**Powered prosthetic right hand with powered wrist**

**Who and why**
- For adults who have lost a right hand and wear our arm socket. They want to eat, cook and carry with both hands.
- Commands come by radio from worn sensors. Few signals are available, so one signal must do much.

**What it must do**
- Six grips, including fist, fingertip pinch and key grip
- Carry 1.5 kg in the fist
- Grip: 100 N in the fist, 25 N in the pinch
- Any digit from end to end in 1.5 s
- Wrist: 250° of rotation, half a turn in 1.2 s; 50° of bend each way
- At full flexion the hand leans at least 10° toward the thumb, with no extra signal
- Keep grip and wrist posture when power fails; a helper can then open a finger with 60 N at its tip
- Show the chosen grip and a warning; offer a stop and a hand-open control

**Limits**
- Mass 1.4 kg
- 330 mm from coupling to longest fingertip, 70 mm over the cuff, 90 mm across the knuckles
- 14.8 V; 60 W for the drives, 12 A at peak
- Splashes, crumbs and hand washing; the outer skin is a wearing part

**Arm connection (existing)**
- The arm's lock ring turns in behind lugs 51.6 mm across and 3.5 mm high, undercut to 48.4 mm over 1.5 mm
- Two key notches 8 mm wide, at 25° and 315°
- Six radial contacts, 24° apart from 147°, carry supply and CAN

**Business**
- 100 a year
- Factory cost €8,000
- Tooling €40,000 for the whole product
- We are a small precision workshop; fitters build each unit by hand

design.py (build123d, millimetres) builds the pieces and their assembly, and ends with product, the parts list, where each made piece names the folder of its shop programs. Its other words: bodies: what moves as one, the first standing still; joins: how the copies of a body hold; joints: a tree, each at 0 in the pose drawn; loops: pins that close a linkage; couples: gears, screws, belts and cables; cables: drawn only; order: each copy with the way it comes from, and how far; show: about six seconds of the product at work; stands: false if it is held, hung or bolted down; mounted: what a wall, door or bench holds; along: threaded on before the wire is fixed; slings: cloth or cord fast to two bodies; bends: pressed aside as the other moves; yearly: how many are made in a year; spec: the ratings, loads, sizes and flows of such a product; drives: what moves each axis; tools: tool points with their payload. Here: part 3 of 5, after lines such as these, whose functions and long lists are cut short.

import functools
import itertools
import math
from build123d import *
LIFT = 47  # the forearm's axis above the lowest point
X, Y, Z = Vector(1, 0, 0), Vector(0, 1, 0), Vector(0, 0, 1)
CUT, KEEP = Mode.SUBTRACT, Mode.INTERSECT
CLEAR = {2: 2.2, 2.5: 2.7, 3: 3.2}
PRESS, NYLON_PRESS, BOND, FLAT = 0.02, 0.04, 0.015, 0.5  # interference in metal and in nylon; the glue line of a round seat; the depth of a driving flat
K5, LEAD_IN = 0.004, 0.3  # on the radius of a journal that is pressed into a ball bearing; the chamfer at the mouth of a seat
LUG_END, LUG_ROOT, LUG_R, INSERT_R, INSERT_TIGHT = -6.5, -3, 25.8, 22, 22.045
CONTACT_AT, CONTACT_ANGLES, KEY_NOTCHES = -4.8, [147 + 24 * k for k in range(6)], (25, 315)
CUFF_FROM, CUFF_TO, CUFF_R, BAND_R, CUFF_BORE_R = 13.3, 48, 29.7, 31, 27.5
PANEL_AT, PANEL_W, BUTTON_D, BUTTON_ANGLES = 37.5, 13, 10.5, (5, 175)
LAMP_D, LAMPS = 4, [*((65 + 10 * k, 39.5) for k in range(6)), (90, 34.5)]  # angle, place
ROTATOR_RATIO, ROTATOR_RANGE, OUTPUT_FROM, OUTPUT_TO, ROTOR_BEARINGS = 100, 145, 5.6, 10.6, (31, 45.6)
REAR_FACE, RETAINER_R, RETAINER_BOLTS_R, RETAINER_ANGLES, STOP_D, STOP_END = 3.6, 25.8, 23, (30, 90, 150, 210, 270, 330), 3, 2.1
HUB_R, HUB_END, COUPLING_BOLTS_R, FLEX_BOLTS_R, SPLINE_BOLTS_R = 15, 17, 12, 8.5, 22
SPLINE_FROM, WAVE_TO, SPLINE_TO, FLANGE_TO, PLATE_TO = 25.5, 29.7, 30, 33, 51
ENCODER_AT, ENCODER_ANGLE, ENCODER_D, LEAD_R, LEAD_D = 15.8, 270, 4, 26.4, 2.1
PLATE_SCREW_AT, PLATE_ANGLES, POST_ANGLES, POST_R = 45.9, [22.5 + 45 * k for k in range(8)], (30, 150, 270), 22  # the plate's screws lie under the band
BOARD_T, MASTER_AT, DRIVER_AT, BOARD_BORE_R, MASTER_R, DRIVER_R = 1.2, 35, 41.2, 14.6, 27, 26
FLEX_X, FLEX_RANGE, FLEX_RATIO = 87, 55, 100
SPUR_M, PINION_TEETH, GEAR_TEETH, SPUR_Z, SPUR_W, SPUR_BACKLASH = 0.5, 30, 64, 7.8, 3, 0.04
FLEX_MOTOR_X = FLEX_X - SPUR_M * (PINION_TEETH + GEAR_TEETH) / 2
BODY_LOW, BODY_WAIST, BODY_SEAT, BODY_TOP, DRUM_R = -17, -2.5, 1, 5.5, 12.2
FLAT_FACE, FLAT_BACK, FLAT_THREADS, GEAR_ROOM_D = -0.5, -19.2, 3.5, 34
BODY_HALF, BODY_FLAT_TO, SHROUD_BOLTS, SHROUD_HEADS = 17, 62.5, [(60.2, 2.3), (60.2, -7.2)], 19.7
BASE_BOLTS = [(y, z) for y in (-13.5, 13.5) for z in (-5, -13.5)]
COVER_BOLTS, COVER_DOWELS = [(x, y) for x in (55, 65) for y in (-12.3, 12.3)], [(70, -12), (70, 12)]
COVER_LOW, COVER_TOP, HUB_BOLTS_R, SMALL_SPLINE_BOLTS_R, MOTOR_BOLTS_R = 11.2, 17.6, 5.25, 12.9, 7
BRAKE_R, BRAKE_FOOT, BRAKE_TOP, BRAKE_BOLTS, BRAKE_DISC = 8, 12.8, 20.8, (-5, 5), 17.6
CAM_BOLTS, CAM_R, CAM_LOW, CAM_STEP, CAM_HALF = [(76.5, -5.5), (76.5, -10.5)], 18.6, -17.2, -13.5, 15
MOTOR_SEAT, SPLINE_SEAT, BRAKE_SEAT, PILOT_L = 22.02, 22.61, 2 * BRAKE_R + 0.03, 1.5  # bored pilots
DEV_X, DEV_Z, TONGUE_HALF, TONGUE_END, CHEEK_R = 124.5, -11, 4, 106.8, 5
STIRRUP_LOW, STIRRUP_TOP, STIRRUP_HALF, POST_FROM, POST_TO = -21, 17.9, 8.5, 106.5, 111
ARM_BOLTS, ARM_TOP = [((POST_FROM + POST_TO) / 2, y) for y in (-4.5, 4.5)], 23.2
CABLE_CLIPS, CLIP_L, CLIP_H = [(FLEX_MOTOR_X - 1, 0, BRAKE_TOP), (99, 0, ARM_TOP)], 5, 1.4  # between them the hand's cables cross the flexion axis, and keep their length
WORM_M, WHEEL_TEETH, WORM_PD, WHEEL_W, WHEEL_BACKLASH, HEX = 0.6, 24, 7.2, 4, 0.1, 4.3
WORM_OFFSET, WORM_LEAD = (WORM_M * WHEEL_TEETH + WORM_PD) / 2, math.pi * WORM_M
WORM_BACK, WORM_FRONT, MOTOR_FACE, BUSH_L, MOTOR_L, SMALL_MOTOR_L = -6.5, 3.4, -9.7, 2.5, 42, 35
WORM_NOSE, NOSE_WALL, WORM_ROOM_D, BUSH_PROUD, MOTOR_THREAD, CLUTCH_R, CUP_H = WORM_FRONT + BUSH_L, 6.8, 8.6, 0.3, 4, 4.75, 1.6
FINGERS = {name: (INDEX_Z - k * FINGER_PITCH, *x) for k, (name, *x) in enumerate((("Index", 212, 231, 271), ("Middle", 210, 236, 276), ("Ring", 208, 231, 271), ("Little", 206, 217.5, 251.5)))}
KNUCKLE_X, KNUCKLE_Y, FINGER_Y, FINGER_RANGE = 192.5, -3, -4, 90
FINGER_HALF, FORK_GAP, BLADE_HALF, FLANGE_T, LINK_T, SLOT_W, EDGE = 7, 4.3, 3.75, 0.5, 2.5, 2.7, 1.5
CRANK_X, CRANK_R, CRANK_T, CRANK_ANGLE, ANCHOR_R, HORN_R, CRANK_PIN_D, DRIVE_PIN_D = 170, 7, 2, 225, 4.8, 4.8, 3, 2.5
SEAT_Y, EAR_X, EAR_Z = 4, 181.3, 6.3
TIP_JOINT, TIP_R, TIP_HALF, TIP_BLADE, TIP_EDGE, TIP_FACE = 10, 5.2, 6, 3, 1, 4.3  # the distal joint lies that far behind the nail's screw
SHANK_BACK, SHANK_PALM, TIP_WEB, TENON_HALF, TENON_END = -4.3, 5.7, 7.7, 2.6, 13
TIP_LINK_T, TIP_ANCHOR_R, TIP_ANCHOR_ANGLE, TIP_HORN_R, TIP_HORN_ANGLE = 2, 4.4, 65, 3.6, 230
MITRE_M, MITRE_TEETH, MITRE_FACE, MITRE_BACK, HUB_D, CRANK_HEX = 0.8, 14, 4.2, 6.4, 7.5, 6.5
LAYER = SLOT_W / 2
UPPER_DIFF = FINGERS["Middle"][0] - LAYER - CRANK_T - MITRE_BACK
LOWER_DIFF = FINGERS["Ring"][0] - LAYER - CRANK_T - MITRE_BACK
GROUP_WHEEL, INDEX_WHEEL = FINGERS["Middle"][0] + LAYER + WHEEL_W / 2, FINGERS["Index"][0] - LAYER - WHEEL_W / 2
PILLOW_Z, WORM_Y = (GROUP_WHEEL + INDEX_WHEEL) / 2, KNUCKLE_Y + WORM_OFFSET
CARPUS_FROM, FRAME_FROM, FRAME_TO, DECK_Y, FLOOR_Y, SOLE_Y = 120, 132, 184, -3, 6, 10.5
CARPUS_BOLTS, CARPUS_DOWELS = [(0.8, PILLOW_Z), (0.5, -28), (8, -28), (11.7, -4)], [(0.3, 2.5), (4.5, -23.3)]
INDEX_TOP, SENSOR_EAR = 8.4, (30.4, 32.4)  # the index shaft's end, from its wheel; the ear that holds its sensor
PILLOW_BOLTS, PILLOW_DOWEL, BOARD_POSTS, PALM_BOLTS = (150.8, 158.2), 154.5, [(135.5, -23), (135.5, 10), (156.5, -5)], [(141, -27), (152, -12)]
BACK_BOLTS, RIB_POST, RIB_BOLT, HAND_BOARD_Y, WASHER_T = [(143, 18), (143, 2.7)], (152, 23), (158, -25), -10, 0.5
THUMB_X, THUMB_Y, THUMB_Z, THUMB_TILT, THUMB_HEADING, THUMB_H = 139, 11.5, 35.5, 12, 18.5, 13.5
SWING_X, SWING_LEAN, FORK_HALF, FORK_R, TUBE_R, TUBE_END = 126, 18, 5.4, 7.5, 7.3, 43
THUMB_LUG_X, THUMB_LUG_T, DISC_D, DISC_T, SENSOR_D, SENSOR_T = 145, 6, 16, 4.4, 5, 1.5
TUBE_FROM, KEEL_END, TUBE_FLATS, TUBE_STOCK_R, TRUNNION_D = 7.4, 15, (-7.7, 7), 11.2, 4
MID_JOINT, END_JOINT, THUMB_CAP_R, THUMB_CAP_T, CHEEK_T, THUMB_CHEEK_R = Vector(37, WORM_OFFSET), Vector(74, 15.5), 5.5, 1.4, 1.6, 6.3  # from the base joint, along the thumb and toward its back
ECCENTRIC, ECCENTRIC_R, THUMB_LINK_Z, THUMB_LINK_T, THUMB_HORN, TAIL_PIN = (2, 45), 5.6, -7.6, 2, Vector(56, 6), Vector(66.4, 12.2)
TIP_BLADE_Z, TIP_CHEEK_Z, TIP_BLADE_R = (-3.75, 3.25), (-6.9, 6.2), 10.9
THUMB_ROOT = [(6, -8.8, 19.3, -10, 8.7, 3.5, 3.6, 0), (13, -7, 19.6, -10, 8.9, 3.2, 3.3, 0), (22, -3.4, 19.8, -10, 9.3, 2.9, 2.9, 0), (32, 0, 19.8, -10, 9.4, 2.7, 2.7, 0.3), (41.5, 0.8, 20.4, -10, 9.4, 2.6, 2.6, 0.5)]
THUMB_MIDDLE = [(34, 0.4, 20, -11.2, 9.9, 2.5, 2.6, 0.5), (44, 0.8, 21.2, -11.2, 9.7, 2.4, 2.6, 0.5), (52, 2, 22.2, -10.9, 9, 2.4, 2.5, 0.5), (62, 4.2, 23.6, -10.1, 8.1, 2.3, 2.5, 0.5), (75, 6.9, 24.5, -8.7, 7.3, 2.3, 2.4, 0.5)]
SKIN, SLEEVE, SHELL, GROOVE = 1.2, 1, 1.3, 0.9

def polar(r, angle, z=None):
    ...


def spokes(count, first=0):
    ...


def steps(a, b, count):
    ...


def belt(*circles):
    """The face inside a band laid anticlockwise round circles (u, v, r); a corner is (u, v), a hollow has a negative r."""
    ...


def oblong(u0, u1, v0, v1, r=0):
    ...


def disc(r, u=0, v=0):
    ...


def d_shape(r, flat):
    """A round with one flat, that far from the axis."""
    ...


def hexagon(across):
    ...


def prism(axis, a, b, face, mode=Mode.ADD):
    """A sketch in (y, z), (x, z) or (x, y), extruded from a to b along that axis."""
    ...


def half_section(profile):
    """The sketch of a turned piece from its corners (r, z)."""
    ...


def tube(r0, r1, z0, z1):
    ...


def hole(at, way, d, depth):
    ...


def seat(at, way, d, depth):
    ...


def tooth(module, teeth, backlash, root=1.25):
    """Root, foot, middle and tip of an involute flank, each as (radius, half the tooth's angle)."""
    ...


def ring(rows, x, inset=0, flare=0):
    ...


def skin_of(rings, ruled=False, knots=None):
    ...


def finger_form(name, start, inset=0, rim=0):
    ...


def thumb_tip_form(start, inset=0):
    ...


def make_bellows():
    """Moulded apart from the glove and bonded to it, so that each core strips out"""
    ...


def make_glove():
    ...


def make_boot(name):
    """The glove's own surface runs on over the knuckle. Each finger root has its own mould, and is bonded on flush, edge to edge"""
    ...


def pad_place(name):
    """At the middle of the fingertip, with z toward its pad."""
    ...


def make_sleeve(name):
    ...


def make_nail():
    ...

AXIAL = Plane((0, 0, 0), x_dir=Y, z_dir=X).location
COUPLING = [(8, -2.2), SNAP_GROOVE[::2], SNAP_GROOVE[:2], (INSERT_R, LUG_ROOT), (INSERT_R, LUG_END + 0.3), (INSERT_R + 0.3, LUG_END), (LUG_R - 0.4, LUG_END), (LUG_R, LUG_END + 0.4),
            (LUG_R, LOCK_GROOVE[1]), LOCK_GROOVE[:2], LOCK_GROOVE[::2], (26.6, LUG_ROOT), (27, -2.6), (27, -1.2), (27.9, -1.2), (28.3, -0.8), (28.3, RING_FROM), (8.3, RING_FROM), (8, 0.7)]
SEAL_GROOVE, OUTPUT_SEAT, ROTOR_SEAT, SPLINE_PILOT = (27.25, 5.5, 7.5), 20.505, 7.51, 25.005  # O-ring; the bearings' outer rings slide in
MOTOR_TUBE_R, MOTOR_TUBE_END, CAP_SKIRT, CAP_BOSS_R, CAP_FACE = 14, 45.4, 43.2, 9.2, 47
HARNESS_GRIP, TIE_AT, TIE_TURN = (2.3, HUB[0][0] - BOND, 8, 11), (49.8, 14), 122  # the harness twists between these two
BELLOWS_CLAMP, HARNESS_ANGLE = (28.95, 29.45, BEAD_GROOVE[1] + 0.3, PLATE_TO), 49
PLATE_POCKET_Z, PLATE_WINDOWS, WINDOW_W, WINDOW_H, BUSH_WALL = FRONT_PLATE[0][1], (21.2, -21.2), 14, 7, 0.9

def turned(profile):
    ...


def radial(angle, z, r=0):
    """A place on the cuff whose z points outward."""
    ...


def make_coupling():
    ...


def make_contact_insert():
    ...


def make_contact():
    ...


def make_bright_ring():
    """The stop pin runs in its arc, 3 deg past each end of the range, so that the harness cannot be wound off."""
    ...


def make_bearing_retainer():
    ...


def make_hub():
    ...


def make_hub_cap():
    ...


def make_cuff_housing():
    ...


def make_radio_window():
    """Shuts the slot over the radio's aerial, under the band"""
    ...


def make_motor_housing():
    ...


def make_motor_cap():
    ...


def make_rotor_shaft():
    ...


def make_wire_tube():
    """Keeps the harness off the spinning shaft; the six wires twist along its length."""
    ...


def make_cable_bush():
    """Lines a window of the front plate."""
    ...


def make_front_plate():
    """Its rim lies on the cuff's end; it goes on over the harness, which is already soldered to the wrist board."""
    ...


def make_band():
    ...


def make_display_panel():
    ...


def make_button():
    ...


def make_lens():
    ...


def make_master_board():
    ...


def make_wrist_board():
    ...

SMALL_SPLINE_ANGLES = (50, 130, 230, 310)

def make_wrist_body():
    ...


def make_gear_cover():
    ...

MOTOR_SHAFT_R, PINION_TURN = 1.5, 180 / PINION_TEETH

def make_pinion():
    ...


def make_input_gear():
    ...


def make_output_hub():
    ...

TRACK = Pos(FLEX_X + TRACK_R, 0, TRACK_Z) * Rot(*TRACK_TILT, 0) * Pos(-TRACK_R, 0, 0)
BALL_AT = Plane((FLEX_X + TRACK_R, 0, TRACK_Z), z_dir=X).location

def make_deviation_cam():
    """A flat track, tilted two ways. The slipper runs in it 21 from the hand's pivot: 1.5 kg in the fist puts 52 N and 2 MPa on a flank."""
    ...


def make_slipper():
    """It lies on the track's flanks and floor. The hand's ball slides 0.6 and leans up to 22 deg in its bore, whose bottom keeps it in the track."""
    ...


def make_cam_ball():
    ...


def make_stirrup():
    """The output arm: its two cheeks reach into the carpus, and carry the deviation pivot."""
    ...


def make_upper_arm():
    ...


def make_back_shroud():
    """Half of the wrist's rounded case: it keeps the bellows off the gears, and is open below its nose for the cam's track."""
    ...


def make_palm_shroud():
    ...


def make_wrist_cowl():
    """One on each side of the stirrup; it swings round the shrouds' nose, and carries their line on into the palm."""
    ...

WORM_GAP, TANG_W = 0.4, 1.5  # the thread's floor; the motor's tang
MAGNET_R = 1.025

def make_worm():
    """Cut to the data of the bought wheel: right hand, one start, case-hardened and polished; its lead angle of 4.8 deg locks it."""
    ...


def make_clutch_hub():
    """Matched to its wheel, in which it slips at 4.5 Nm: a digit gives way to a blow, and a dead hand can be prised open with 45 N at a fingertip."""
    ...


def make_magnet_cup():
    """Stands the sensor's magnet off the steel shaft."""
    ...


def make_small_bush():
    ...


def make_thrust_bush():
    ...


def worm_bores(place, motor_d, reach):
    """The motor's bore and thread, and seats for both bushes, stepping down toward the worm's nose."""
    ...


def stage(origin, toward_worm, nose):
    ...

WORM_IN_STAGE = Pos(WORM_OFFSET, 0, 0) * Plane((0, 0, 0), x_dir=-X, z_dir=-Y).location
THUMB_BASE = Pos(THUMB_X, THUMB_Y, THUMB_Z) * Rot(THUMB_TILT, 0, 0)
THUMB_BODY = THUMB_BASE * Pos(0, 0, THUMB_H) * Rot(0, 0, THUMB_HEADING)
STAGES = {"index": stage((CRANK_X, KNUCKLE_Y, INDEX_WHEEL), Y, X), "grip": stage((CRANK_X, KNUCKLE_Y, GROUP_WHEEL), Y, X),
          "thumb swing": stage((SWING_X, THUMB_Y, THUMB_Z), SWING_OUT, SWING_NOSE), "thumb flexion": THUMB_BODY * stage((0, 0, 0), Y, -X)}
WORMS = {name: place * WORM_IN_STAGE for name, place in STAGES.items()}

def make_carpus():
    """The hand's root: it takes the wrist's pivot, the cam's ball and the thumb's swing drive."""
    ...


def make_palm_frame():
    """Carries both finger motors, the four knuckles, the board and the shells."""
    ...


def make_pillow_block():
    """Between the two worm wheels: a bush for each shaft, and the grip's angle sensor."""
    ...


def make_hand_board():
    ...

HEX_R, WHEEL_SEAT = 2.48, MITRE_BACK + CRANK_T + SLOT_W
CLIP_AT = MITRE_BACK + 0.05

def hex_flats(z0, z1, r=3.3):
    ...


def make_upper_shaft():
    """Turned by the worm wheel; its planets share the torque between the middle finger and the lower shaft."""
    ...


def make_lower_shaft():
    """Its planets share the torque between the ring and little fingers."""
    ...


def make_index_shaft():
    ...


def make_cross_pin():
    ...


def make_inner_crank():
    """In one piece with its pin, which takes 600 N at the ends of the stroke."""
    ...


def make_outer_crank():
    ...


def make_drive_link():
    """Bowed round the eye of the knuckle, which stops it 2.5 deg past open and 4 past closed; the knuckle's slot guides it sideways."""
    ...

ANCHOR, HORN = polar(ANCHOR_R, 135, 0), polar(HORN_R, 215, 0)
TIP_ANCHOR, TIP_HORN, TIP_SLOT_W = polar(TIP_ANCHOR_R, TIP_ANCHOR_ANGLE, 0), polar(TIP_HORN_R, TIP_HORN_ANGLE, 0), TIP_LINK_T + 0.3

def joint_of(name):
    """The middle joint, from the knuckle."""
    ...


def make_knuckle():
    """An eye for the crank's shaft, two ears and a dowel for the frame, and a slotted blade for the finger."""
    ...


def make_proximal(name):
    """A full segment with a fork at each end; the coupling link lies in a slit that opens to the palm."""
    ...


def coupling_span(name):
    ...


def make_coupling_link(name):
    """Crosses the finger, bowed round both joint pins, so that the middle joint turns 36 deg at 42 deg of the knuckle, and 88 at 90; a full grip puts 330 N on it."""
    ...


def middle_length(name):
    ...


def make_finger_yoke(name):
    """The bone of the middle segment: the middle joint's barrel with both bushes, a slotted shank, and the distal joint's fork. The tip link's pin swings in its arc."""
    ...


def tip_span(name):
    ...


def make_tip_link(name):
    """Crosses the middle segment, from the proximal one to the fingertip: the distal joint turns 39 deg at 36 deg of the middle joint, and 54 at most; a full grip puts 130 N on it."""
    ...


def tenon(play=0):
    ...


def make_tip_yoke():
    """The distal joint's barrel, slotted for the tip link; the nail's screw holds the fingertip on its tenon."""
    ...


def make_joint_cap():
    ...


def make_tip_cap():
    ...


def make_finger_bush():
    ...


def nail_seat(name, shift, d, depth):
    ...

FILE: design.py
def make_fingertip():
    z, _, _, screw = FINGERS["Middle"]
    shift = Pos(TIP_JOINT - screw, -FINGER_Y, -z)
    with BuildPart() as part:
        add(finger_form("Middle", screw - TIP_JOINT + TIP_FACE, SLEEVE + 0.12).moved(shift))
        prism("z", -10, 10, disc(TIP_R + 0.3), CUT)
        prism("z", -TIP_BLADE - 0.1, TIP_BLADE + 0.1, tenon(0.1), CUT)
        prism("z", -TIP_BLADE - 0.1, TIP_BLADE + 0.1, belt((0, -4.5), (7.5, -TENON_HALF), (7.5, TENON_HALF), (0, 4.5)), CUT)  # leads the tenon in
        nail_seat("Middle", shift, CLEAR[2.5], 4)
    return part.part


# ---- Thumb

SWING_AT, SWING_END = SWING_X - THUMB_X, 8.5
SWING_SHAFT = [(0, SWING_AT - 4.5), (1.68, SWING_AT - 4.5), (1.98, SWING_AT - 4.2), (1.98, SWING_AT - 2), (HEX_R, SWING_AT - 2), (HEX_R, SWING_AT + 2), (3.2, SWING_AT + 2), (3.2, -5.5), (HEX_R, -5.5),
               (HEX_R, 5.9), (1.98, 5.9), (1.98, SWING_END - 0.3), (1.68, SWING_END), (MAGNET_R, SWING_END), (MAGNET_R, SWING_END - 1), (0, SWING_END - 1)]
THUMB_BLANK = [(0, -7.6), (19.5, -7.6), (19.5, KEEL_END), (TUBE_STOCK_R, KEEL_END), (TUBE_STOCK_R, TUBE_END), (0, TUBE_END)]
MID_CHEEKS = (TUBE_FLATS[0] - 0.15, TUBE_FLATS[1] + 0.15)  # their inner faces
TRUNNION_ENDS = (MID_CHEEKS[0] - CHEEK_T - THUMB_CAP_T, MID_CHEEKS[1] + CHEEK_T + THUMB_CAP_T)
CAP_SPIGOT_R, ECCENTRIC_AT = 3.6, polar(*ECCENTRIC, 0)
THUMB_CAP = [(2.015, -CHEEK_T), (CAP_SPIGOT_R - LEAD_IN, -CHEEK_T), (CAP_SPIGOT_R, LEAD_IN - CHEEK_T), (CAP_SPIGOT_R, 0), (THUMB_CAP_R, 0), (THUMB_CAP_R, 0.35), (THUMB_CAP_R - 2.3, THUMB_CAP_T), (2.015, THUMB_CAP_T)]
SENSE_AT, SENSE_LEAD, POST_END = CUP_H + 0.2, -60, THUMB_H + FORK_HALF - 0.05
THUMB_DISC = [(1.25, SENSE_AT + SENSOR_T), (SENSOR_D / 2 + 0.05, SENSE_AT + SENSOR_T), (SENSOR_D / 2 + 0.05, 0), (DISC_D / 2, 0), (DISC_D / 2, DISC_T - 1.6), (DISC_D / 2 - 1, DISC_T - 0.6),
              (DISC_D / 2 - 2.5, DISC_T), (1.25, DISC_T)]


def make_swing_shaft():
    with BuildPart() as part:
        revolve(half_section(SWING_SHAFT), Axis.Z)
        hex_flats(SWING_AT - 2, SWING_AT + 2, 3)
        hex_flats(-5.5, 5.9, 3)
    return part.part


POST_BLANK = [(0, -4.9), (7.7, -4.9), (7.7, THUMB_H - FORK_HALF - 0.05), (3.48, THUMB_H - FORK_HALF - 0.05), (3.48, THUMB_H - WHEEL_W / 2), (HEX_R, THUMB_H - WHEEL_W / 2),
              (HEX_R, THUMB_H + WHEEL_W / 2), (1.98, THUMB_H + WHEEL_W / 2), (1.98, POST_END - 0.3), (1.68, POST_END), (MAGNET_R, POST_END), (MAGNET_R, POST_END - 1), (0, POST_END - 1)]


def make_thumb_post():
    """Swings with its shaft; the thumb's worm runs round the wheel that is fast on it, and the thumb's link round its eccentric."""
    neck, shoulder, centre = THUMB_H + THUMB_LINK_Z - 0.1, POST_BLANK[2][1], polar(ECCENTRIC[0], ECCENTRIC[1] + THUMB_HEADING)
    with BuildPart() as part:
        revolve(half_section([(0, shoulder), *POST_BLANK[3:]]), Axis.Z)
        prism("z", 4, neck, belt((0, 0, 4.8), (*centre, ECCENTRIC_R - 0.03)))
        prism("z", 4, 5.2, oblong(5.8, 9, -9, 9), CUT)  # the frame's lug
        prism("z", neck, shoulder, disc(ECCENTRIC_R - 0.03, *centre))
        prism("x", -5.5, 5.8, belt((0, 0, 4.9), (4.9, 4.6), (-4.9, 4.6)).cut(oblong(-6, 6, 4.6, 9)))
        prism("z", THUMB_H - WHEEL_W / 2, THUMB_H + WHEEL_W / 2, disc(3).cut(hexagon(HEX + PRESS).rotate(Axis.Z, THUMB_HEADING)), CUT)
        prism("x", -6, 6, hexagon(HEX), CUT)
    return part.part


def tube_section():
    """The motor's tube, with the stock of its trunnions above and below."""
    low, high = TRUNNION_ENDS
    return belt((WORM_OFFSET + 2, low), (WORM_OFFSET, 0, TUBE_R), (WORM_OFFSET + 2, high), (WORM_OFFSET - 2, high), (WORM_OFFSET, 0, TUBE_R), (WORM_OFFSET - 2, low))


def make_thumb_body():
    """A fork round the wheel, the worm beside it, and a tube for the motor, with the two trunnions of the middle joint."""
    with BuildPart() as part:
        prism("x", -4.3, KEEL_END, belt((-FORK_R, -FORK_HALF), (WORM_OFFSET, 0, FORK_HALF), (-FORK_R, FORK_HALF)))
        prism("x", -7.6, -4.3, belt((-FORK_R, -FORK_HALF), (5, -FORK_HALF), (WORM_OFFSET, 0, 3.8), (5, FORK_HALF), (-FORK_R, FORK_HALF)))
        prism("z", -6, 6, belt((-NOSE_WALL, 18), (-NOSE_WALL - 3.1, 4, -3.1), (0, 0, FORK_R), (10.1, -5.1, -3.1), (KEEL_END, -2), (KEEL_END, 18)), KEEP)
        prism("x", TUBE_FROM, TUBE_END, tube_section().intersect(oblong(0, 30, *TUBE_FLATS))[0])
        for y in (0, WORM_OFFSET + 4.9):  # ways for the link and the leads
            prism("z", TUBE_FLATS[0], -FORK_HALF, oblong(TUBE_FROM, TUBE_END, y, y + WORM_OFFSET - 4.9), CUT)
        prism("z", TUBE_FLATS[0], -FORK_HALF, belt((TUBE_FROM, 5), (11.5, 5.9), (TUBE_FROM, 7.2)), CUT)  # the link's strap
        prism("z", *TRUNNION_ENDS, disc(TRUNNION_D / 2 - 0.02, MID_JOINT.X, MID_JOINT.Y))
        prism("z", -2.1, 2.1, belt((-9, -9), (8.2, -9), (8.2, 4.6), (6.5, 4.6), (6.5, 7.2), (-9, 7.2)), CUT)
        worm_bores(stage((0, 0, 0), Y, -X) * WORM_IN_STAGE, 12, TUBE_END)
        seat((0, 0, -FORK_HALF), Z, 7, FORK_HALF)
        hole((0, 0, 0), Z, 4, 6)
    return part.part


def make_thumb_disc():
    """Holds the angle sensor over the magnet in the post's end."""
    with BuildPart() as part:
        revolve(half_section(THUMB_DISC), Axis.Z)
        prism("z", 0, SENSE_AT + 1.1, oblong(0, DISC_D, -0.6, 0.6).rotate(Axis.Z, SENSE_LEAD), CUT)  # its lead
    return part.part


IN_THUMB = THUMB_BODY.inverse()
PAD_DEPTH, PAD_T, MID_FORK_END, TAIL_ROOM_END, LEAD_LANE = 4.5, 0.5, TUBE_END + 2.3, 53.2, (13.6, 17.7)
SENSOR_WAY = (IN_THUMB * pad_place("Thumb") * Pos(-2.5, 0, PAD_DEPTH)).position, Vector(64.5, 8.6, 0), Vector(TAIL_ROOM_END + 2, 15.2, 0)
TAIL_WAY, HORN_FLOOR = (TAIL_PIN - THUMB_HORN).normalized(), 4


def about(point, r):
    return point.X, point.Y, r


def make_thumb_link():
    """Its strap runs on the post's eccentric and draws the second segment in; its forked nose turns the tip. From wide open to shut the two joints bend 17 and 15 deg; a full pinch puts 250 N on it."""
    nose = TAIL_PIN + TAIL_WAY * 1.4
    across = Z.cross(TAIL_WAY)
    with BuildPart() as part:
        prism("z", 0, THUMB_LINK_T, belt(about(ECCENTRIC_AT, ECCENTRIC_R + 1.6), (12.5, -3.6, -4), (41, 4.6, 3.7), about(THUMB_HORN, 2.9), about(nose - across * 2.7, 0), about(nose + across * 2.7, 0),
                                         (45.5, 10.7, -5.9), (10.5, 7.5, -3)))
        hole(ECCENTRIC_AT, Z, 2 * ECCENTRIC_R, THUMB_LINK_T)
        hole(THUMB_HORN, Z, 2.53, THUMB_LINK_T)
        prism("z", 0, THUMB_LINK_T, belt(about(TAIL_PIN - TAIL_WAY * 0.8, 1.3), about(nose + TAIL_WAY * 2, 1.3)), CUT)
    return part.part


def make_thumb_root():
    """The first segment's shell: a saddle over worm and motor, with a skirt round the wheel."""
    with BuildPart() as part:
        add(skin_of([ring(THUMB_ROOT, x) for x in steps(THUMB_ROOT[0][0], THUMB_ROOT[-1][0], 10)]))
        prism("z", -FORK_HALF, FORK_HALF, disc(DISC_D / 2 + 1.2).intersect(belt((0, 0), polar(20, 235), polar(20, 325)))[0])
        prism("z", -20, -FORK_HALF + 0.1, oblong(-20, 50, -20, 30), CUT)
        prism("z", -20, 20, disc(DISC_D / 2 + 0.2), CUT)
        prism("z", -20, FORK_HALF + 0.1, belt((0, -5), (10, -2.6), (KEEL_END + 0.2, -2.6), (KEEL_END + 0.2, 16.4), (0, 16.4)), CUT)
        prism("x", TUBE_FROM - 0.2, 50, belt((WORM_OFFSET + TUBE_R + 0.15, -9), (WORM_OFFSET, 0, TUBE_R + 0.15), (WORM_OFFSET + 4.5, TUBE_FLATS[1] + 0.1), (WORM_OFFSET - 4.5, TUBE_FLATS[1] + 0.1),
                                            (WORM_OFFSET, 0, TUBE_R + 0.15), (WORM_OFFSET - TUBE_R - 0.15, -9)), CUT)
        prism("z", 4.6, 20, belt(about(MID_JOINT, THUMB_CHEEK_R + 0.9), (48, -2), (48, 23), (36, 23)), CUT)
    return part.part


def make_thumb_phalanx():
    """The second segment. Its rear cheeks slide over the trunnions, and the caps lock them there; the motor's tail swings inside it."""
    cheeks = [(MID_JOINT, MID_CHEEKS[0], -1, CHEEK_T), (MID_JOINT, MID_CHEEKS[1], 1, CHEEK_T),
              *((END_JOINT, blade + way * 0.15, way, abs(outside - blade) - 0.15) for blade, outside, way in zip(TIP_BLADE_Z, TIP_CHEEK_Z, (-1, 1)))]
    tail = [Plane.YZ.offset(x) * belt((WORM_OFFSET - pad, 0, 6.3), (WORM_OFFSET + back, 0, 6.3)).outer_wire() for x, pad, back in ((MID_FORK_END - 1, 0.8, 2.2), (TAIL_ROOM_END, 1.4, 4))]
    with BuildPart() as part:
        add(skin_of([ring(THUMB_MIDDLE, x) for x in steps(THUMB_MIDDLE[0][0], THUMB_MIDDLE[-1][0], 10)]))
        prism("z", -20, 20, belt(about(MID_JOINT, THUMB_CHEEK_R - 1), (47, -2), (64, 0), about(END_JOINT, THUMB_CHEEK_R - 1), (62, 28), (47, 24)), KEEP)
        prism("z", *MID_CHEEKS, oblong(20, MID_FORK_END, -5, 30), CUT)
        prism("z", TIP_BLADE_Z[0] - 0.15, TIP_BLADE_Z[1] + 0.15, disc(TIP_BLADE_R + 0.3, END_JOINT.X, END_JOINT.Y), CUT)
        for joint, inside, way, thick in cheeks:
            prism("z", *sorted((inside, inside + way * thick)), disc(THUMB_CHEEK_R, joint.X, joint.Y))
            hole(joint + Z * (inside + way * thick), Z * way, 2 * THUMB_CAP_R + 0.3, 6)
            hole(joint + Z * inside, Z * way, 2 * CAP_SPIGOT_R + 0.1, 6)
        prism("z", -20, 20, oblong(20, MID_JOINT.X, WORM_OFFSET - 2.15, WORM_OFFSET + 2.15), CUT)
        add(Solid.make_loft(tail), mode=CUT)
        prism("z", THUMB_LINK_Z - 0.2, THUMB_LINK_Z + THUMB_LINK_T + 0.2, belt((40, -5), (67.3, -5), (69.2, 11), (66.3, 17.8), (52, 9.8), (40, 7)), CUT)
        prism("z", THUMB_LINK_Z - 0.2, 2, belt((TAIL_ROOM_END - 1, 10), (TAIL_ROOM_END + 2.6, 12.5), (TAIL_ROOM_END + 2.6, LEAD_LANE[1]), (TAIL_ROOM_END - 1, LEAD_LANE[1])).intersect(oblong(0, 90, LEAD_LANE[0], 30))[0], CUT)
        prism("z", THUMB_LINK_Z - 0.2, -3, oblong(40, TAIL_ROOM_END, 5.4, LEAD_LANE[1]), CUT)
        prism("z", -20, 0, belt(*(about(END_JOINT + (TAIL_PIN - END_JOINT).rotate(Axis.Z, a), 1.6) for a in (-19, 8))), CUT)  # the tail pin's swing
        hole(THUMB_HORN + Z * HORN_FLOOR, -Z, 2.5 - NYLON_PRESS, 20)
        hole(SENSOR_WAY[1], SENSOR_WAY[2] - SENSOR_WAY[1], 2, 12)
        prism("z", -1.3, 1.3, belt(about(SENSOR_WAY[1], 1.8), (62.6, 12, 2.4)), CUT)  # the sensor's lead bends here
    return part.part


def make_thumb_tip():
    """The third segment, on a round blade; the force sensor lies under its pad."""
    pad = Plane(IN_THUMB * pad_place("Thumb"))
    with BuildPart() as part:
        add(thumb_tip_form(1.5, SLEEVE + 0.12).moved(IN_THUMB))
        prism("z", -20, 20, belt(about(END_JOINT, TIP_BLADE_R), (110, -10), (110, 45)), KEEP)
        for z0, z1 in ((-20, TIP_BLADE_Z[0]), (TIP_BLADE_Z[1], 20)):
            prism("z", z0, z1, belt(about(END_JOINT, THUMB_CHEEK_R + 0.4), (72, 32), (50, 32), (50, -2), (75, -2)), CUT)
        hole(END_JOINT - Z * 10, Z, TRUNNION_D - NYLON_PRESS, 20)
        hole(TAIL_PIN - Z * 10, Z, 2.5 - NYLON_PRESS, 20)
        hole(pad.origin + pad.z_dir * PAD_DEPTH, pad.z_dir, 8.2, 5)  # force sensor
        hole(SENSOR_WAY[0], SENSOR_WAY[1] - SENSOR_WAY[0], 1.6, 22)
        nail_seat("Thumb", IN_THUMB, 3.5, 7)
    return part.part


def make_thumb_cap():
    return turned(THUMB_CAP)


# ---- Bought pieces

@functools.cache
def cap_screw(d, length):
    """ISO 4762"""
    head = {2: 3.8, 2.5: 4.5, 3: 5.5}[d]
    with BuildPart() as part:
        revolve(half_section([(0, -length), (0.38 * d, -length), (d / 2, 0.12 * d - length), (d / 2, 0), (head / 2, 0), (head / 2, 0.9 * d), (head / 2 - 0.1 * d, d), (0, d)]), Axis.Z)
        prism("z", 0.45 * d, d, hexagon(d - 0.5), CUT)
    return part.part


@functools.cache
def flat_screw(d, length, slotted=False, head=2.24):
    """ISO 10642, ISO 14581 with a head of 1.9 d, or ISO 2009 with a slot"""
    across = (1.88 if slotted else head) * d
    with BuildPart() as part:
        revolve(half_section([(0, -length), (0.4 * d, -length), (d / 2, 0.1 * d - length), (d / 2, (d - across) / 2), (across / 2, 0), (0, 0)]), Axis.Z)
        prism("z", -0.6 if slotted else -0.44 * d, 0, oblong(-3, 3, -0.3, 0.3) if slotted else hexagon(0.62 * d), CUT)
    return part.part


@functools.cache
def dowel(d, length):
    return turned([(0, 0), (0.4 * d, 0), (d / 2, 0.1 * d), (d / 2, length - 0.1 * d), (0.4 * d, length), (0, length)])


@functools.cache
def ring_of(r0, r1, z0, z1):
    return turned(tube(r0, r1, z0, z1))


BEARINGS = {"CRBT305": (30, 41, 5), "6700": (10, 15, 4), "6702": (15, 21, 4), "MR128": (8, 12, 3.5), "MR85": (5, 8, 2)}


def race(name, outer):
    bore, outside, width = BEARINGS[name]
    middle = (bore + outside) / 4
    return ring_of(middle + 0.02, outside / 2, 0, width) if outer else ring_of(bore / 2, middle - 0.02, 0, width)


def bolted(profile, d, r, angles, z0, z1):
    with BuildPart() as part:
        revolve(half_section(profile), Axis.Z)
        for angle in angles:
            hole(polar(r, angle, z0), Z, d, z1 - z0)
    return part.part


def make_o_ring():
    with BuildPart() as part:
        Torus(SEAL_GROOVE[0] + 0.75, 0.75)
    return part.part


def make_e_clip():
    with BuildPart() as part:
        prism("z", 0, 0.5, disc(2.25).cut(disc(0.95), oblong(0, 3, -0.8, 0.8)))
    return part.part


def make_gearmotor(d, length):
    """A fine thread on its nose, and spanner flats on its tail."""
    tail = MOTOR_FACE - length
    with BuildPart() as part:
        revolve(half_section([(0, tail), (d / 2 - 0.4, tail), (d / 2, tail + 0.4), (d / 2, MOTOR_FACE), (1.52, MOTOR_FACE), (1.52, MOTOR_FACE - 4), (1.9, MOTOR_FACE - 4), (1.9, MOTOR_FACE - 5.1), (0, MOTOR_FACE - 5.1)]), Axis.Z)
        prism("z", tail, tail + 1.6, disc(d).cut(oblong(0.5 - d / 2, d / 2 - 0.5, -d / 2 - 1, d / 2 + 1)), CUT)
    return part.part


def make_motor_shaft():
    with BuildPart() as part:
        revolve(half_section([(0, MOTOR_FACE - 5.05), (1.85, MOTOR_FACE - 5.05), (1.85, MOTOR_FACE - 4.05), (1.5, MOTOR_FACE - 4.05), (1.5, MOTOR_FACE + 2.6), (0, MOTOR_FACE + 2.6)]), Axis.Z)
        for side in (-1, 1):
            prism("z", MOTOR_FACE, 0, oblong(-2, 2, side * (TANG_W / 2 + 1) - 1, side * (TANG_W / 2 + 1) + 1), CUT)
    return part.part


def wheel_section(z):
    """Away from the middle the worm falls back, and the throated wheel's roots and flanks follow it."""
    pitch, r = WORM_M * WHEEL_TEETH / 2, WORM_PD / 2
    base, root = pitch * math.cos(math.radians(20)), WORM_OFFSET - math.sqrt((r + 1.25 * WORM_M) ** 2 - z * z)
    thick = WORM_LEAD / 2 - WHEEL_BACKLASH + 2 * (math.hypot(r, z) - r) * math.tan(math.radians(20))
    roll = lambda radius: math.tan(math.acos(base / radius)) - math.acos(base / radius)
    flank = [(radius, math.degrees(thick / (2 * pitch) + roll(pitch) - roll(max(radius, base)))) for radius in steps(root, pitch + WORM_M, 4)]
    edges = []
    for a in spokes(WHEEL_TEETH, math.degrees(math.atan(z / r)) / WHEEL_TEETH):
        rise, fall = ([polar(radius, a + side * half, z) for radius, half in flank] for side in (-1, 1))
        edges += [Edge.make_spline(rise), Edge.make_line(rise[-1], fall[-1]), Edge.make_spline(fall[::-1]), Edge.make_line(fall[0], polar(root, a + 360 / WHEEL_TEETH - flank[0][1], z))]
    return Wire(edges)


def make_worm_wheel():
    """Throated, in aluminium bronze: it bears on the worm along lines, with 420 MPa at the rated 0.95 Nm and 750 at a stall (DIN 3996); the bronze lasts at 660, and bears 1000 for short spells.
    Two teeth share the 417 N of a stall: some 200 MPa at their roots, against a yield of 400."""
    with BuildPart() as part:
        add(Solid.make_loft([wheel_section(z) for z in steps(-WHEEL_W / 2, WHEEL_W / 2, 4)]))
        hole((0, 0, -WHEEL_W), Z, 2 * CLUTCH_R, 2 * WHEEL_W)
    return part.part


def make_mitre_gear(bore, hub):
    """Straight teeth, which shrink toward the apex at the origin."""
    r, lean = MITRE_M * MITRE_TEETH / 2, math.sqrt(0.5)
    flank = [polar(radius, half) for radius, half in tooth(MITRE_M, MITRE_TEETH / lean, 0.1)]
    on_cone = lambda u, v: Vector(u * lean, v, 2 * r - u * lean)
    root = on_cone(flank[0][0], 0)
    small = MITRE_FACE / root.Z
    sunk = [(flank[0][0] - 0.25, flank[0][1]), *flank[1:]]
    heel = [*(on_cone(u, -v) for u, v in sunk), *(on_cone(u, v) for u, v in sunk[::-1])]
    one = Solid.make_loft([Wire.make_polygon([p * k for p in heel]) for k in (small + 0.02, 0.98)], True)
    with BuildPart() as part:
        revolve(half_section([(0, MITRE_FACE), (root.X * small, MITRE_FACE), (root.X, root.Z), (root.X - 0.1, MITRE_BACK), (0, MITRE_BACK)]), Axis.Z)
        add([one.rotate(Axis.Z, a) for a in spokes(MITRE_TEETH)])
        if hub:
            prism("z", MITRE_BACK, MITRE_BACK + CRANK_T, hexagon(CRANK_HEX + PRESS))
        prism("z", 0, 10, bore, CUT)
    return part.part


def make_flexspline():
    return bolted([(5.5, 19), (17.8, 19), (17.8, SPLINE_FROM), (18.1, SPLINE_FROM), (18.1, WAVE_TO), (17.35, WAVE_TO), (17.35, 19.5), (11.5, 19.5), (11.5, 21), (5.5, 21)], CLEAR[2.5], FLEX_BOLTS_R, spokes(6, 30), 19, 21)


def make_circular_spline():
    return bolted(tube(18.2, 25, SPLINE_FROM, SPLINE_TO), CLEAR[3], SPLINE_BOLTS_R, spokes(6), SPLINE_FROM, SPLINE_TO)


def make_small_flexspline():
    return bolted([(2.5, -12), (10.3, -12), (10.3, BODY_SEAT), (10.5, BODY_SEAT), (10.5, BODY_TOP), (9.95, BODY_TOP), (9.95, -11.6), (7.5, -11.6), (7.5, -10), (2.5, -10)], CLEAR[2.5], HUB_BOLTS_R, spokes(3, 60), -12, -10)


def make_small_spline():
    return bolted([(10.6, BODY_SEAT - PILOT_L), (11.3, BODY_SEAT - PILOT_L), (11.3, BODY_SEAT), *tube(10.6, 15, BODY_SEAT, BODY_TOP)[1:]], CLEAR[2], SMALL_SPLINE_BOLTS_R, SMALL_SPLINE_ANGLES, BODY_SEAT, BODY_TOP)


def make_flat_motor():
    return bolted([(0, FLAT_BACK), (10.3, FLAT_BACK), (11, FLAT_BACK + 0.7), (11, FLAT_FACE), (1.53, FLAT_FACE), (1.53, -6), (2.05, -6), (2.05, -8.1), (0, -8.1)],
                  2, MOTOR_BOLTS_R, spokes(3, 60), FLAT_FACE - FLAT_THREADS, FLAT_FACE)


def make_flat_motor_shaft():
    top = BRAKE_DISC + 1.9
    with BuildPart() as part:
        revolve(half_section([(0, -8.05), (2, -8.05), (2, -6.05), (MOTOR_SHAFT_R, -6.05), (MOTOR_SHAFT_R, top - 0.2), (MOTOR_SHAFT_R - 0.2, top), (0, top)]), Axis.Z)
        prism("z", SPUR_Z, top, oblong(MOTOR_SHAFT_R - FLAT, 3, -3, 3), CUT)
    return part.part


def on_flat(shaft_r, r, z0, z1):
    """A wave generator, or the brake's disc."""
    with BuildPart() as part:
        prism("z", z0, z1, disc(r).cut(d_shape(shaft_r + BOND, shaft_r - FLAT + BOND)))
    return part.part


def make_brake():
    with BuildPart() as part:
        revolve(half_section([(1.7, BRAKE_FOOT), (BRAKE_R, BRAKE_FOOT), (BRAKE_R, BRAKE_TOP), (0, BRAKE_TOP), (0, BRAKE_DISC + 2.1), (6.55, BRAKE_DISC + 2.1), (6.55, BRAKE_DISC - 0.05), (1.7, BRAKE_DISC - 0.05)]), Axis.Z)
        for y in BRAKE_BOLTS:
            hole((0, y, BRAKE_FOOT), Z, 2, 4.2)
    return part.part


def make_cable_clip():
    with BuildPart() as part:
        prism("x", -CLIP_L / 2, CLIP_L / 2, oblong(-4, 4, 0, 2.7).cut(oblong(-3.3, 3.3, CLIP_H - 0.75, CLIP_H + 0.75, 0.7), oblong(-0.55, 0.55, CLIP_H, 4)))
    return part.part


def make_harness_tie():
    """The loop round the harness, on a foot that sticks to the motor's cap."""
    at = Plane((TIE_AT[1], 0, TIE_AT[0]), x_dir=Y, z_dir=(polar(1, TIE_TURN)[1], 0, polar(1, TIE_TURN)[0]))
    with BuildPart() as part:
        extrude(at * oblong(-2.8, 2.8, -2, 2, 1.7), 0.75, both=True)
        prism("z", CAP_FACE, TIE_AT[0] - 1, oblong(TIE_AT[1] - 3, TIE_AT[1] - 0.5, -2, 2))
        extrude(at * oblong(-2.4, 2.4, -1.6, 1.6, 1.3), 4, both=True, mode=CUT)
    return part.part


def make_set_screw(d, length):
    """ISO 4026"""
    with BuildPart() as part:
        revolve(half_section([(0, -length), (0.38 * d, -length), (d / 2, 0.12 * d - length), (d / 2, 0), (0, 0)]), Axis.Z)
        prism("z", -0.8 * d, 0, hexagon(0.52 * d), CUT)
    return part.part


def make_magnet():
    return turned([(0, 0), (0.85, 0), (1, 0.2), (1, 0.8), (0.85, 1), (0, 1)])


# ---- Places

HAND_AT = Pos(0, 0, LIFT)
CUFF_AT, FLEX_AT, MOTOR_AT = HAND_AT * AXIAL, HAND_AT * Pos(FLEX_X, 0, 0), HAND_AT * Pos(FLEX_MOTOR_X, 0, 0)
SHAFT_AT, POST_AT, THUMB_AT = HAND_AT * Pos(CRANK_X, KNUCKLE_Y, 0), HAND_AT * THUMB_BASE, HAND_AT * THUMB_BODY
WORM_AT = [HAND_AT * place for place in WORMS.values()]
DIGITS, LONG_FINGERS, DIFFS = [*FINGERS, "Thumb"], [*FINGERS][:3], (UPPER_DIFF, LOWER_DIFF)
THUMB_CAPS = (MID_JOINT, (MID_CHEEKS[0] - CHEEK_T, MID_CHEEKS[1] + CHEEK_T)), (END_JOINT, TIP_CHEEK_Z)
CRANK_Z = {name: z + LAYER if name in ("Index", "Little") else z - LAYER - CRANK_T for name, (z, *_) in FINGERS.items()}
FLIP = Rot(180, 0, 0)
SHAFT_ENDS = [SHAFT_AT * Pos(0, 0, INDEX_WHEEL + INDEX_TOP), SHAFT_AT * Pos(0, 0, UPPER_DIFF + 17.7), POST_AT * AXIAL * Pos(0, 0, SWING_END), POST_AT * Pos(0, 0, POST_END)]


def facing(at, way):
    return Plane(at, z_dir=way).location


def knuckle_at(name):
    return HAND_AT * Pos(KNUCKLE_X, KNUCKLE_Y, FINGERS[name][0])


def joint_at(name):
    return knuckle_at(name) * Pos(joint_of(name))


def tip_at(name):
    return joint_at(name) * Pos(middle_length(name), 0, 0)


def tip_link_at(name):
    return joint_at(name) * Plane(TIP_ANCHOR - Z * TIP_LINK_T / 2, x_dir=tip_span(name), z_dir=Z).location


def crank_pin_at(name):
    return SHAFT_AT * Pos(polar(CRANK_R, CRANK_ANGLE, FINGERS[name][0]))


def coupling_link_at(name):
    return knuckle_at(name) * Plane(ANCHOR - Z * LINK_T / 2, x_dir=coupling_span(name), z_dir=Z).location


if __name__ == "__main__":
    contact, lens, button, knuckle, drive_link, fingertip, nail = (make() for make in (make_contact, make_lens, make_button, make_knuckle, make_drive_link, make_fingertip, make_nail))
    worm, wheel, small_bush, thrust_bush, motor_shaft, magnet = (make() for make in (make_worm, make_worm_wheel, make_small_bush, make_thrust_bush, make_motor_shaft, make_magnet))
    side_gear, planet, cross_pin, e_clip = make_mitre_gear(disc(2.5), True), make_mitre_gear(disc(1.25), False), make_cross_pin(), make_e_clip()
    inner_crank, outer_crank, cable_bush, cable_clip = make_inner_crank(), make_outer_crank(), make_cable_bush(), make_cable_clip()
    sensor, motor, finger_bush = ring_of(0, SENSOR_D / 2, 0, SENSOR_T), make_gearmotor(12, MOTOR_L), make_finger_bush()
    clutch_hub, magnet_cup, thrust_screw, cowl = make_clutch_hub(), make_magnet_cup(), make_set_screw(2.5, 6), make_wrist_cowl()

    yoke, tip_link, tip_yoke, joint_cap, tip_cap, thumb_cap = make_finger_yoke("Index"), make_tip_link("Index"), make_tip_yoke(), make_joint_cap(), make_tip_cap(), make_thumb_cap()
    assembly = Compound(children=[
        HAND_AT * make_bellows(),  # Bellows-1
        HAND_AT * make_glove(),  # Glove-1
        HAND_AT * make_boot("Index"),  # Index boot-1
        HAND_AT * make_boot("Middle"),  # Middle boot-1
        HAND_AT * make_boot("Ring"),  # Ring boot-1
        HAND_AT * make_boot("Little"),  # Little boot-1
        HAND_AT * make_sleeve("Index"),  # Index sleeve-1
        HAND_AT * make_sleeve("Middle"),  # Middle sleeve-1
        HAND_AT * make_sleeve("Ring"),  # Ring sleeve-1
        HAND_AT * make_sleeve("Little"),  # Little sleeve-1
        HAND_AT * make_sleeve("Thumb"),  # Thumb sleeve-1
        CUFF_AT * make_coupling(),  # Coupling-1
        CUFF_AT * make_contact_insert(),  # Contact insert-1
        *[CUFF_AT * radial(a, CONTACT_AT, INSERT_TIGHT) * contact for a in CONTACT_ANGLES],  # Contact
        CUFF_AT * make_bright_ring(),  # Bright ring-1
        CUFF_AT * make_hub(),  # Hub-1
        CUFF_AT * make_hub_cap(),  # Hub cap-1
        *[CUFF_AT * facing(polar(COUPLING_BOLTS_R, a, COUPLING[0][1]), -Z) * flat_screw(2.5, 10) for a in spokes(6)],  # Coupling screw
        CUFF_AT * make_flexspline(),  # Rotator flexspline-1
        *[CUFF_AT * Pos(polar(FLEX_BOLTS_R, a, 21)) * cap_screw(2.5, 8) for a in spokes(6, 30)],  # Flexspline screw
        CUFF_AT * Pos(0, 0, OUTPUT_FROM) * race("CRBT305", False),  # Output bearing inner-1
        CUFF_AT * Pos(0, 0, OUTPUT_FROM) * race("CRBT305", True),  # Output bearing outer-1
        CUFF_AT * make_bearing_retainer(),  # Bearing retainer-1
        *[CUFF_AT * facing(polar(RETAINER_BOLTS_R, a, REAR_FACE), -Z) * flat_screw(2, 6, head=1.9) for a in RETAINER_ANGLES],  # Retainer screw
        CUFF_AT * Pos(RETAINER_BOLTS_R, 0, STOP_END) * dowel(STOP_D, 8),  # Stop pin-1
        CUFF_AT * ring_of(HUB_R + K5 + BOND, 16.8, OUTPUT_TO, HUB_END),  # Encoder ring-1
        CUFF_AT * radial(ENCODER_ANGLE, ENCODER_AT, 18.2) * ring_of(0, ENCODER_D / 2, 0, 5),  # Encoder head-1
        CUFF_AT * radial(ENCODER_ANGLE, ENCODER_AT) * ring_of(0, ENCODER_D / 2 + 0.03, LEAD_R + 1.2, 28.8),  # Potting-1
        CUFF_AT * make_cuff_housing(),  # Cuff housing-1
        CUFF_AT * make_radio_window(),  # Radio window-1
        CUFF_AT * Pos(0, 0, sum(SEAL_GROOVE[1:]) / 2) * make_o_ring(),  # Rotator seal-1
        CUFF_AT * make_circular_spline(),  # Rotator circular spline-1
        CUFF_AT * on_flat(5, 17.3, SPLINE_FROM, WAVE_TO),  # Rotator wave generator-1
        CUFF_AT * make_motor_housing(),  # Motor housing-1
        CUFF_AT * make_motor_cap(),  # Motor cap-1
        *[CUFF_AT * Pos(polar(SPLINE_BOLTS_R, a, FLANGE_TO)) * flat_screw(3, 12) for a in spokes(6)],  # Spline screw
        CUFF_AT * ring_of(7.8, 12.5, 35.2, 45.2),  # Rotator stator-1
        CUFF_AT * ring_of(5.8, 7.5, 35.2, 45.2),  # Rotator rotor-1
        CUFF_AT * make_rotor_shaft(),  # Rotor shaft-1
        *[CUFF_AT * Pos(0, 0, z) * race("6700", False) for z in ROTOR_BEARINGS],  # Rotor bearing inner
        *[CUFF_AT * Pos(0, 0, z) * race("6700", True) for z in ROTOR_BEARINGS],  # Rotor bearing outer
        CUFF_AT * make_wire_tube(),  # Wire tube-1
        CUFF_AT * ring_of(*HARNESS_GRIP),  # Harness grommet-1
        CUFF_AT * Rot(0, 0, HARNESS_ANGLE) * make_harness_tie(),  # Harness tie-1
        CUFF_AT * Pos(0, 0, MASTER_AT) * make_master_board(),  # Master board-1
        CUFF_AT * Pos(0, 0, DRIVER_AT) * make_wrist_board(),  # Wrist board-1
        *[CUFF_AT * Pos(polar(POST_R, a, FLANGE_TO)) * ring_of(1.1, 2, 0, MASTER_AT - FLANGE_TO) for a in POST_ANGLES],  # Short spacer
        *[CUFF_AT * Pos(polar(POST_R, a, MASTER_AT + BOARD_T)) * ring_of(1.1, 2, 0, DRIVER_AT - MASTER_AT - BOARD_T) for a in POST_ANGLES],  # Board spacer
        *[CUFF_AT * Pos(polar(POST_R, a, DRIVER_AT + BOARD_T)) * cap_screw(2, 12) for a in POST_ANGLES],  # Cuff board screw
        CUFF_AT * make_front_plate(),  # Front plate-1
        *[CUFF_AT * Pos(0, z, PLATE_POCKET_Z) * cable_bush for z in PLATE_WINDOWS],  # Cable bush
        *[CUFF_AT * radial(a, PLATE_SCREW_AT, CUFF_R - 0.1) * flat_screw(2, 5, head=1.9) for a in PLATE_ANGLES],  # Plate screw
        CUFF_AT * ring_of(*BELLOWS_CLAMP),  # Bellows clamp-1
        CUFF_AT * make_band(),  # Cuff band-1
        CUFF_AT * make_display_panel(),  # Display panel-1
        *[CUFF_AT * radial(a, PANEL_AT) * button for a in BUTTON_ANGLES],  # Button
        *[CUFF_AT * radial(a, z) * lens for a, z in LAMPS],  # Lens
        HAND_AT * make_wrist_body(),  # Wrist body-1
        *[CUFF_AT * facing((y, z, PLATE_POCKET_Z), -Z) * flat_screw(3, 8) for y, z in BASE_BOLTS],  # Wrist body screw
        MOTOR_AT * make_flat_motor(),  # Flexion motor-1
        MOTOR_AT * Rot(0, 0, PINION_TURN) * make_flat_motor_shaft(),  # Flexion motor shaft-1
        *[MOTOR_AT * Pos(polar(MOTOR_BOLTS_R, a, BODY_TOP - 4)) * cap_screw(2, 5) for a in spokes(3, 60)],  # Motor screw
        MOTOR_AT * Pos(0, 0, SPUR_Z) * Rot(0, 0, PINION_TURN) * make_pinion(),  # Pinion-1
        FLEX_AT * Pos(0, 0, SPUR_Z) * make_input_gear(),  # Input gear-1
        *[FLEX_AT * Pos(0, 0, COVER_LOW + z) * race("MR85", False) for z in (0.1, 2.1)],  # Gear bearing inner
        *[FLEX_AT * Pos(0, 0, COVER_LOW + z) * race("MR85", True) for z in (0.1, 2.1)],  # Gear bearing outer
        FLEX_AT * on_flat(2.5, 9.9, SPUR_Z - 6.5, SPUR_Z - 2.5),  # Flexion wave generator-1
        FLEX_AT * make_small_flexspline(),  # Flexion flexspline-1
        FLEX_AT * make_small_spline(),  # Flexion circular spline-1
        *[FLEX_AT * Pos(polar(SMALL_SPLINE_BOLTS_R, a, BODY_TOP)) * cap_screw(2, 8) for a in SMALL_SPLINE_ANGLES],  # Small spline screw
        *[FLEX_AT * Pos(polar(HUB_BOLTS_R, a, -10)) * cap_screw(2.5, 6) for a in spokes(3, 60)],  # Output hub screw
        FLEX_AT * make_output_hub(),  # Output hub-1
        FLEX_AT * Pos(0, 0, BODY_LOW) * race("6702", False),  # Lower bearing inner-1
        FLEX_AT * Pos(0, 0, BODY_LOW) * race("6702", True),  # Lower bearing outer-1
        HAND_AT * make_gear_cover(),  # Gear cover-1
        *[HAND_AT * Pos(x, y, BODY_TOP - 4) * dowel(2.5, 8) for x, y in COVER_DOWELS],  # Cover dowel
        MOTOR_AT * make_brake(),  # Flexion brake-1
        MOTOR_AT * Rot(0, 0, PINION_TURN) * on_flat(MOTOR_SHAFT_R, 6.5, BRAKE_DISC, BRAKE_DISC + 2),  # Flexion brake disc-1
        *[MOTOR_AT * facing((0, y, COVER_LOW), -Z) * flat_screw(2, 5) for y in BRAKE_BOLTS],  # Brake screw
        *[HAND_AT * Pos(x, y, COVER_TOP) * cap_screw(2.5, 16) for x, y in COVER_BOLTS],  # Cover screw
        FLEX_AT * Pos(0, 0, COVER_TOP + 0.4) * race("MR128", False),  # Upper bearing inner-1
        FLEX_AT * Pos(0, 0, COVER_TOP + 0.4) * race("MR128", True),  # Upper bearing outer-1
        HAND_AT * make_deviation_cam(),  # Deviation cam-1
        *[HAND_AT * facing((x, side * CAM_HALF, z), Y * side) * cap_screw(2, 6) for side in (1, -1) for x, z in CAM_BOLTS],  # Cam screw
        HAND_AT * make_back_shroud(),  # Back shroud-1
        HAND_AT * make_palm_shroud(),  # Palm shroud-1
        *[HAND_AT * facing((x, side * SHROUD_HEADS, z), Y * side) * flat_screw(2.5, 6, head=1.9) for side in (-1, 1) for x, z in SHROUD_BOLTS],  # Shroud screw
        *[HAND_AT * turn * cowl for turn in (Rot(), FLIP)],  # Wrist cowl
        HAND_AT * make_stirrup(),  # Stirrup-1
        *[FLEX_AT * facing(polar(HUB_BOLTS_R, a, STIRRUP_LOW), -Z) * flat_screw(2.5, 8) for a in spokes(3)],  # Stirrup screw
        HAND_AT * make_upper_arm(),  # Upper arm-1
        *[HAND_AT * Pos(x, y, STIRRUP_TOP + 2.5) * cap_screw(2.5, 6) for x, y in ARM_BOLTS],  # Arm screw
        *[HAND_AT * Pos(at) * cable_clip for at in CABLE_CLIPS],  # Cable clip
        HAND_AT * make_carpus(),  # Carpus-1
        HAND_AT * TRACK * make_slipper(),  # Slipper-1
        HAND_AT * BALL_AT * make_cam_ball(),  # Cam ball-1
        HAND_AT * facing((DEV_X, -STIRRUP_HALF, DEV_Z), Y) * dowel(4, 22),  # Deviation pin-1
        HAND_AT * make_palm_frame(),  # Palm frame-1
        *[HAND_AT * facing((CARPUS_FROM, y, z), -X) * cap_screw(2.5, 16) for y, z in CARPUS_BOLTS],  # Carpus screw
        *[HAND_AT * facing((FRAME_FROM - 4, y, z), X) * dowel(2.5, 8) for y, z in CARPUS_DOWELS],  # Carpus dowel
        *[HAND_AT * facing((EAR_X, SEAT_Y - 3.5, z), Y) * dowel(2, 8) for z, *_ in FINGERS.values()],  # Knuckle dowel
        HAND_AT * facing((PILLOW_DOWEL, DECK_Y - 4.4, PILLOW_Z), Y) * dowel(2, 8),  # Pillow dowel-1
        HAND_AT * make_pillow_block(),  # Pillow block-1
        HAND_AT * facing((CRANK_X, KNUCKLE_Y, PILLOW_Z), -Y) * ring_of(1.1, 1.5 - BOND, 3, 6),  # Lead bush-1
        *[HAND_AT * facing((x, DECK_Y - 4.5, PILLOW_Z), -Y) * cap_screw(2.5, 8) for x in PILLOW_BOLTS],  # Pillow screw
        HAND_AT * Plane((0, HAND_BOARD_Y, 0), x_dir=X, z_dir=-Y).location * make_hand_board(),  # Hand board-1
        *[HAND_AT * facing((x, DECK_Y, z), -Y) * ring_of(1.1, 2, 0, DECK_Y - HAND_BOARD_Y) for x, z in BOARD_POSTS],  # Long spacer
        *[HAND_AT * facing((x, HAND_BOARD_Y - BOARD_T, z), -Y) * ring_of(1.1, 2, 0, WASHER_T) for x, z in BOARD_POSTS],  # Board washer
        *[HAND_AT * facing((x, HAND_BOARD_Y - BOARD_T - WASHER_T, z), -Y) * cap_screw(2, 12) for x, z in BOARD_POSTS],  # Hand board screw
        *[place * worm for place in WORM_AT],  # Worm
        *[HAND_AT * place * Rot(0, 0, 30) * wheel for place in STAGES.values()],  # Worm wheel
        *[HAND_AT * place * Rot(0, 0, 30) * clutch_hub for place in STAGES.values()],  # Clutch hub
        *[place * Pos(0, 0, MOTOR_FACE) * thrust_bush for place in WORM_AT],  # Thrust bush
        *[place * Pos(0, 0, WORM_NOSE + 6.06) * thrust_screw for place in WORM_AT[:2]],  # Thrust screw
        *[place * Pos(0, 0, WORM_FRONT + 0.1) * small_bush for place in WORM_AT],  # Small bush
        *[SHAFT_AT * Pos(0, 0, PILLOW_Z) * turn * Pos(0, 0, 1.8) * Pos(0, 0, BUSH_L) * FLIP * small_bush for turn in (Rot(), FLIP)],  # Pillow bush
        *[HAND_AT * facing((x, THUMB_Y, THUMB_Z), way) * small_bush for x, way in ((SWING_X - WHEEL_W / 2 - 0.1, -X), (THUMB_LUG_X, X))],  # Swing bush
        *[place * motor for place in WORM_AT[:2]],  # Gearmotor
        WORM_AT[3] * motor,  # Thumb gearmotor-1
        WORM_AT[2] * make_gearmotor(10, SMALL_MOTOR_L),  # Swing gearmotor-1
        *[place * motor_shaft for place in WORM_AT[:2]],  # Gearmotor shaft
        WORM_AT[3] * motor_shaft,  # Thumb gearmotor shaft-1
        WORM_AT[2] * motor_shaft,  # Swing gearmotor shaft-1
        SHAFT_AT * Pos(0, 0, INDEX_WHEEL) * make_index_shaft(),  # Index shaft-1
        SHAFT_AT * Pos(0, 0, UPPER_DIFF) * make_upper_shaft(),  # Upper shaft-1
        SHAFT_AT * Pos(0, 0, LOWER_DIFF) * make_lower_shaft(),  # Lower shaft-1
        *[SHAFT_AT * Pos(0, 0, z) * turn * side_gear for z, turn in ((UPPER_DIFF, Rot()), (LOWER_DIFF, Rot()), (LOWER_DIFF, FLIP))],  # Side gear
        SHAFT_AT * Pos(0, 0, UPPER_DIFF) * FLIP * make_mitre_gear(hexagon(HEX), True),  # Shaft gear-1
        *[SHAFT_AT * Plane((0, 0, z), x_dir=Y, z_dir=X * side).location * planet for z in DIFFS for side in (1, -1)],  # Planet
        *[SHAFT_AT * facing((0, 0, z), X) * cross_pin for z in DIFFS],  # Cross pin
        *[SHAFT_AT * facing((CLIP_AT + 0.05, 0, z), X) * e_clip for z in DIFFS],  # Clip
        *[SHAFT_AT * Pos(0, 0, CRANK_Z[name]) * outer_crank for name in ("Index", "Little")],  # Outer crank
        *[SHAFT_AT * Pos(0, 0, CRANK_Z[name]) * inner_crank for name in ("Middle", "Ring")],  # Inner crank
        *[crank_pin_at(name) * Pos(0, 0, -LINK_T / 2) * drive_link for name in FINGERS],  # Drive link
        *[knuckle_at(name) * knuckle for name in FINGERS],  # Knuckle
        *[HAND_AT * facing((EAR_X, SEAT_Y - 3.5, z + side * EAR_Z), -Y) * cap_screw(2, 8) for z, *_ in FINGERS.values() for side in (1, -1)],  # Knuckle screw
        knuckle_at("Index") * make_proximal("Index"),  # Index proximal-1
        knuckle_at("Middle") * make_proximal("Middle"),  # Middle proximal-1
        knuckle_at("Ring") * make_proximal("Ring"),  # Ring proximal-1
        knuckle_at("Little") * make_proximal("Little"),  # Little proximal-1
        coupling_link_at("Index") * make_coupling_link("Index"),  # Index link-1
        coupling_link_at("Middle") * make_coupling_link("Middle"),  # Middle link-1
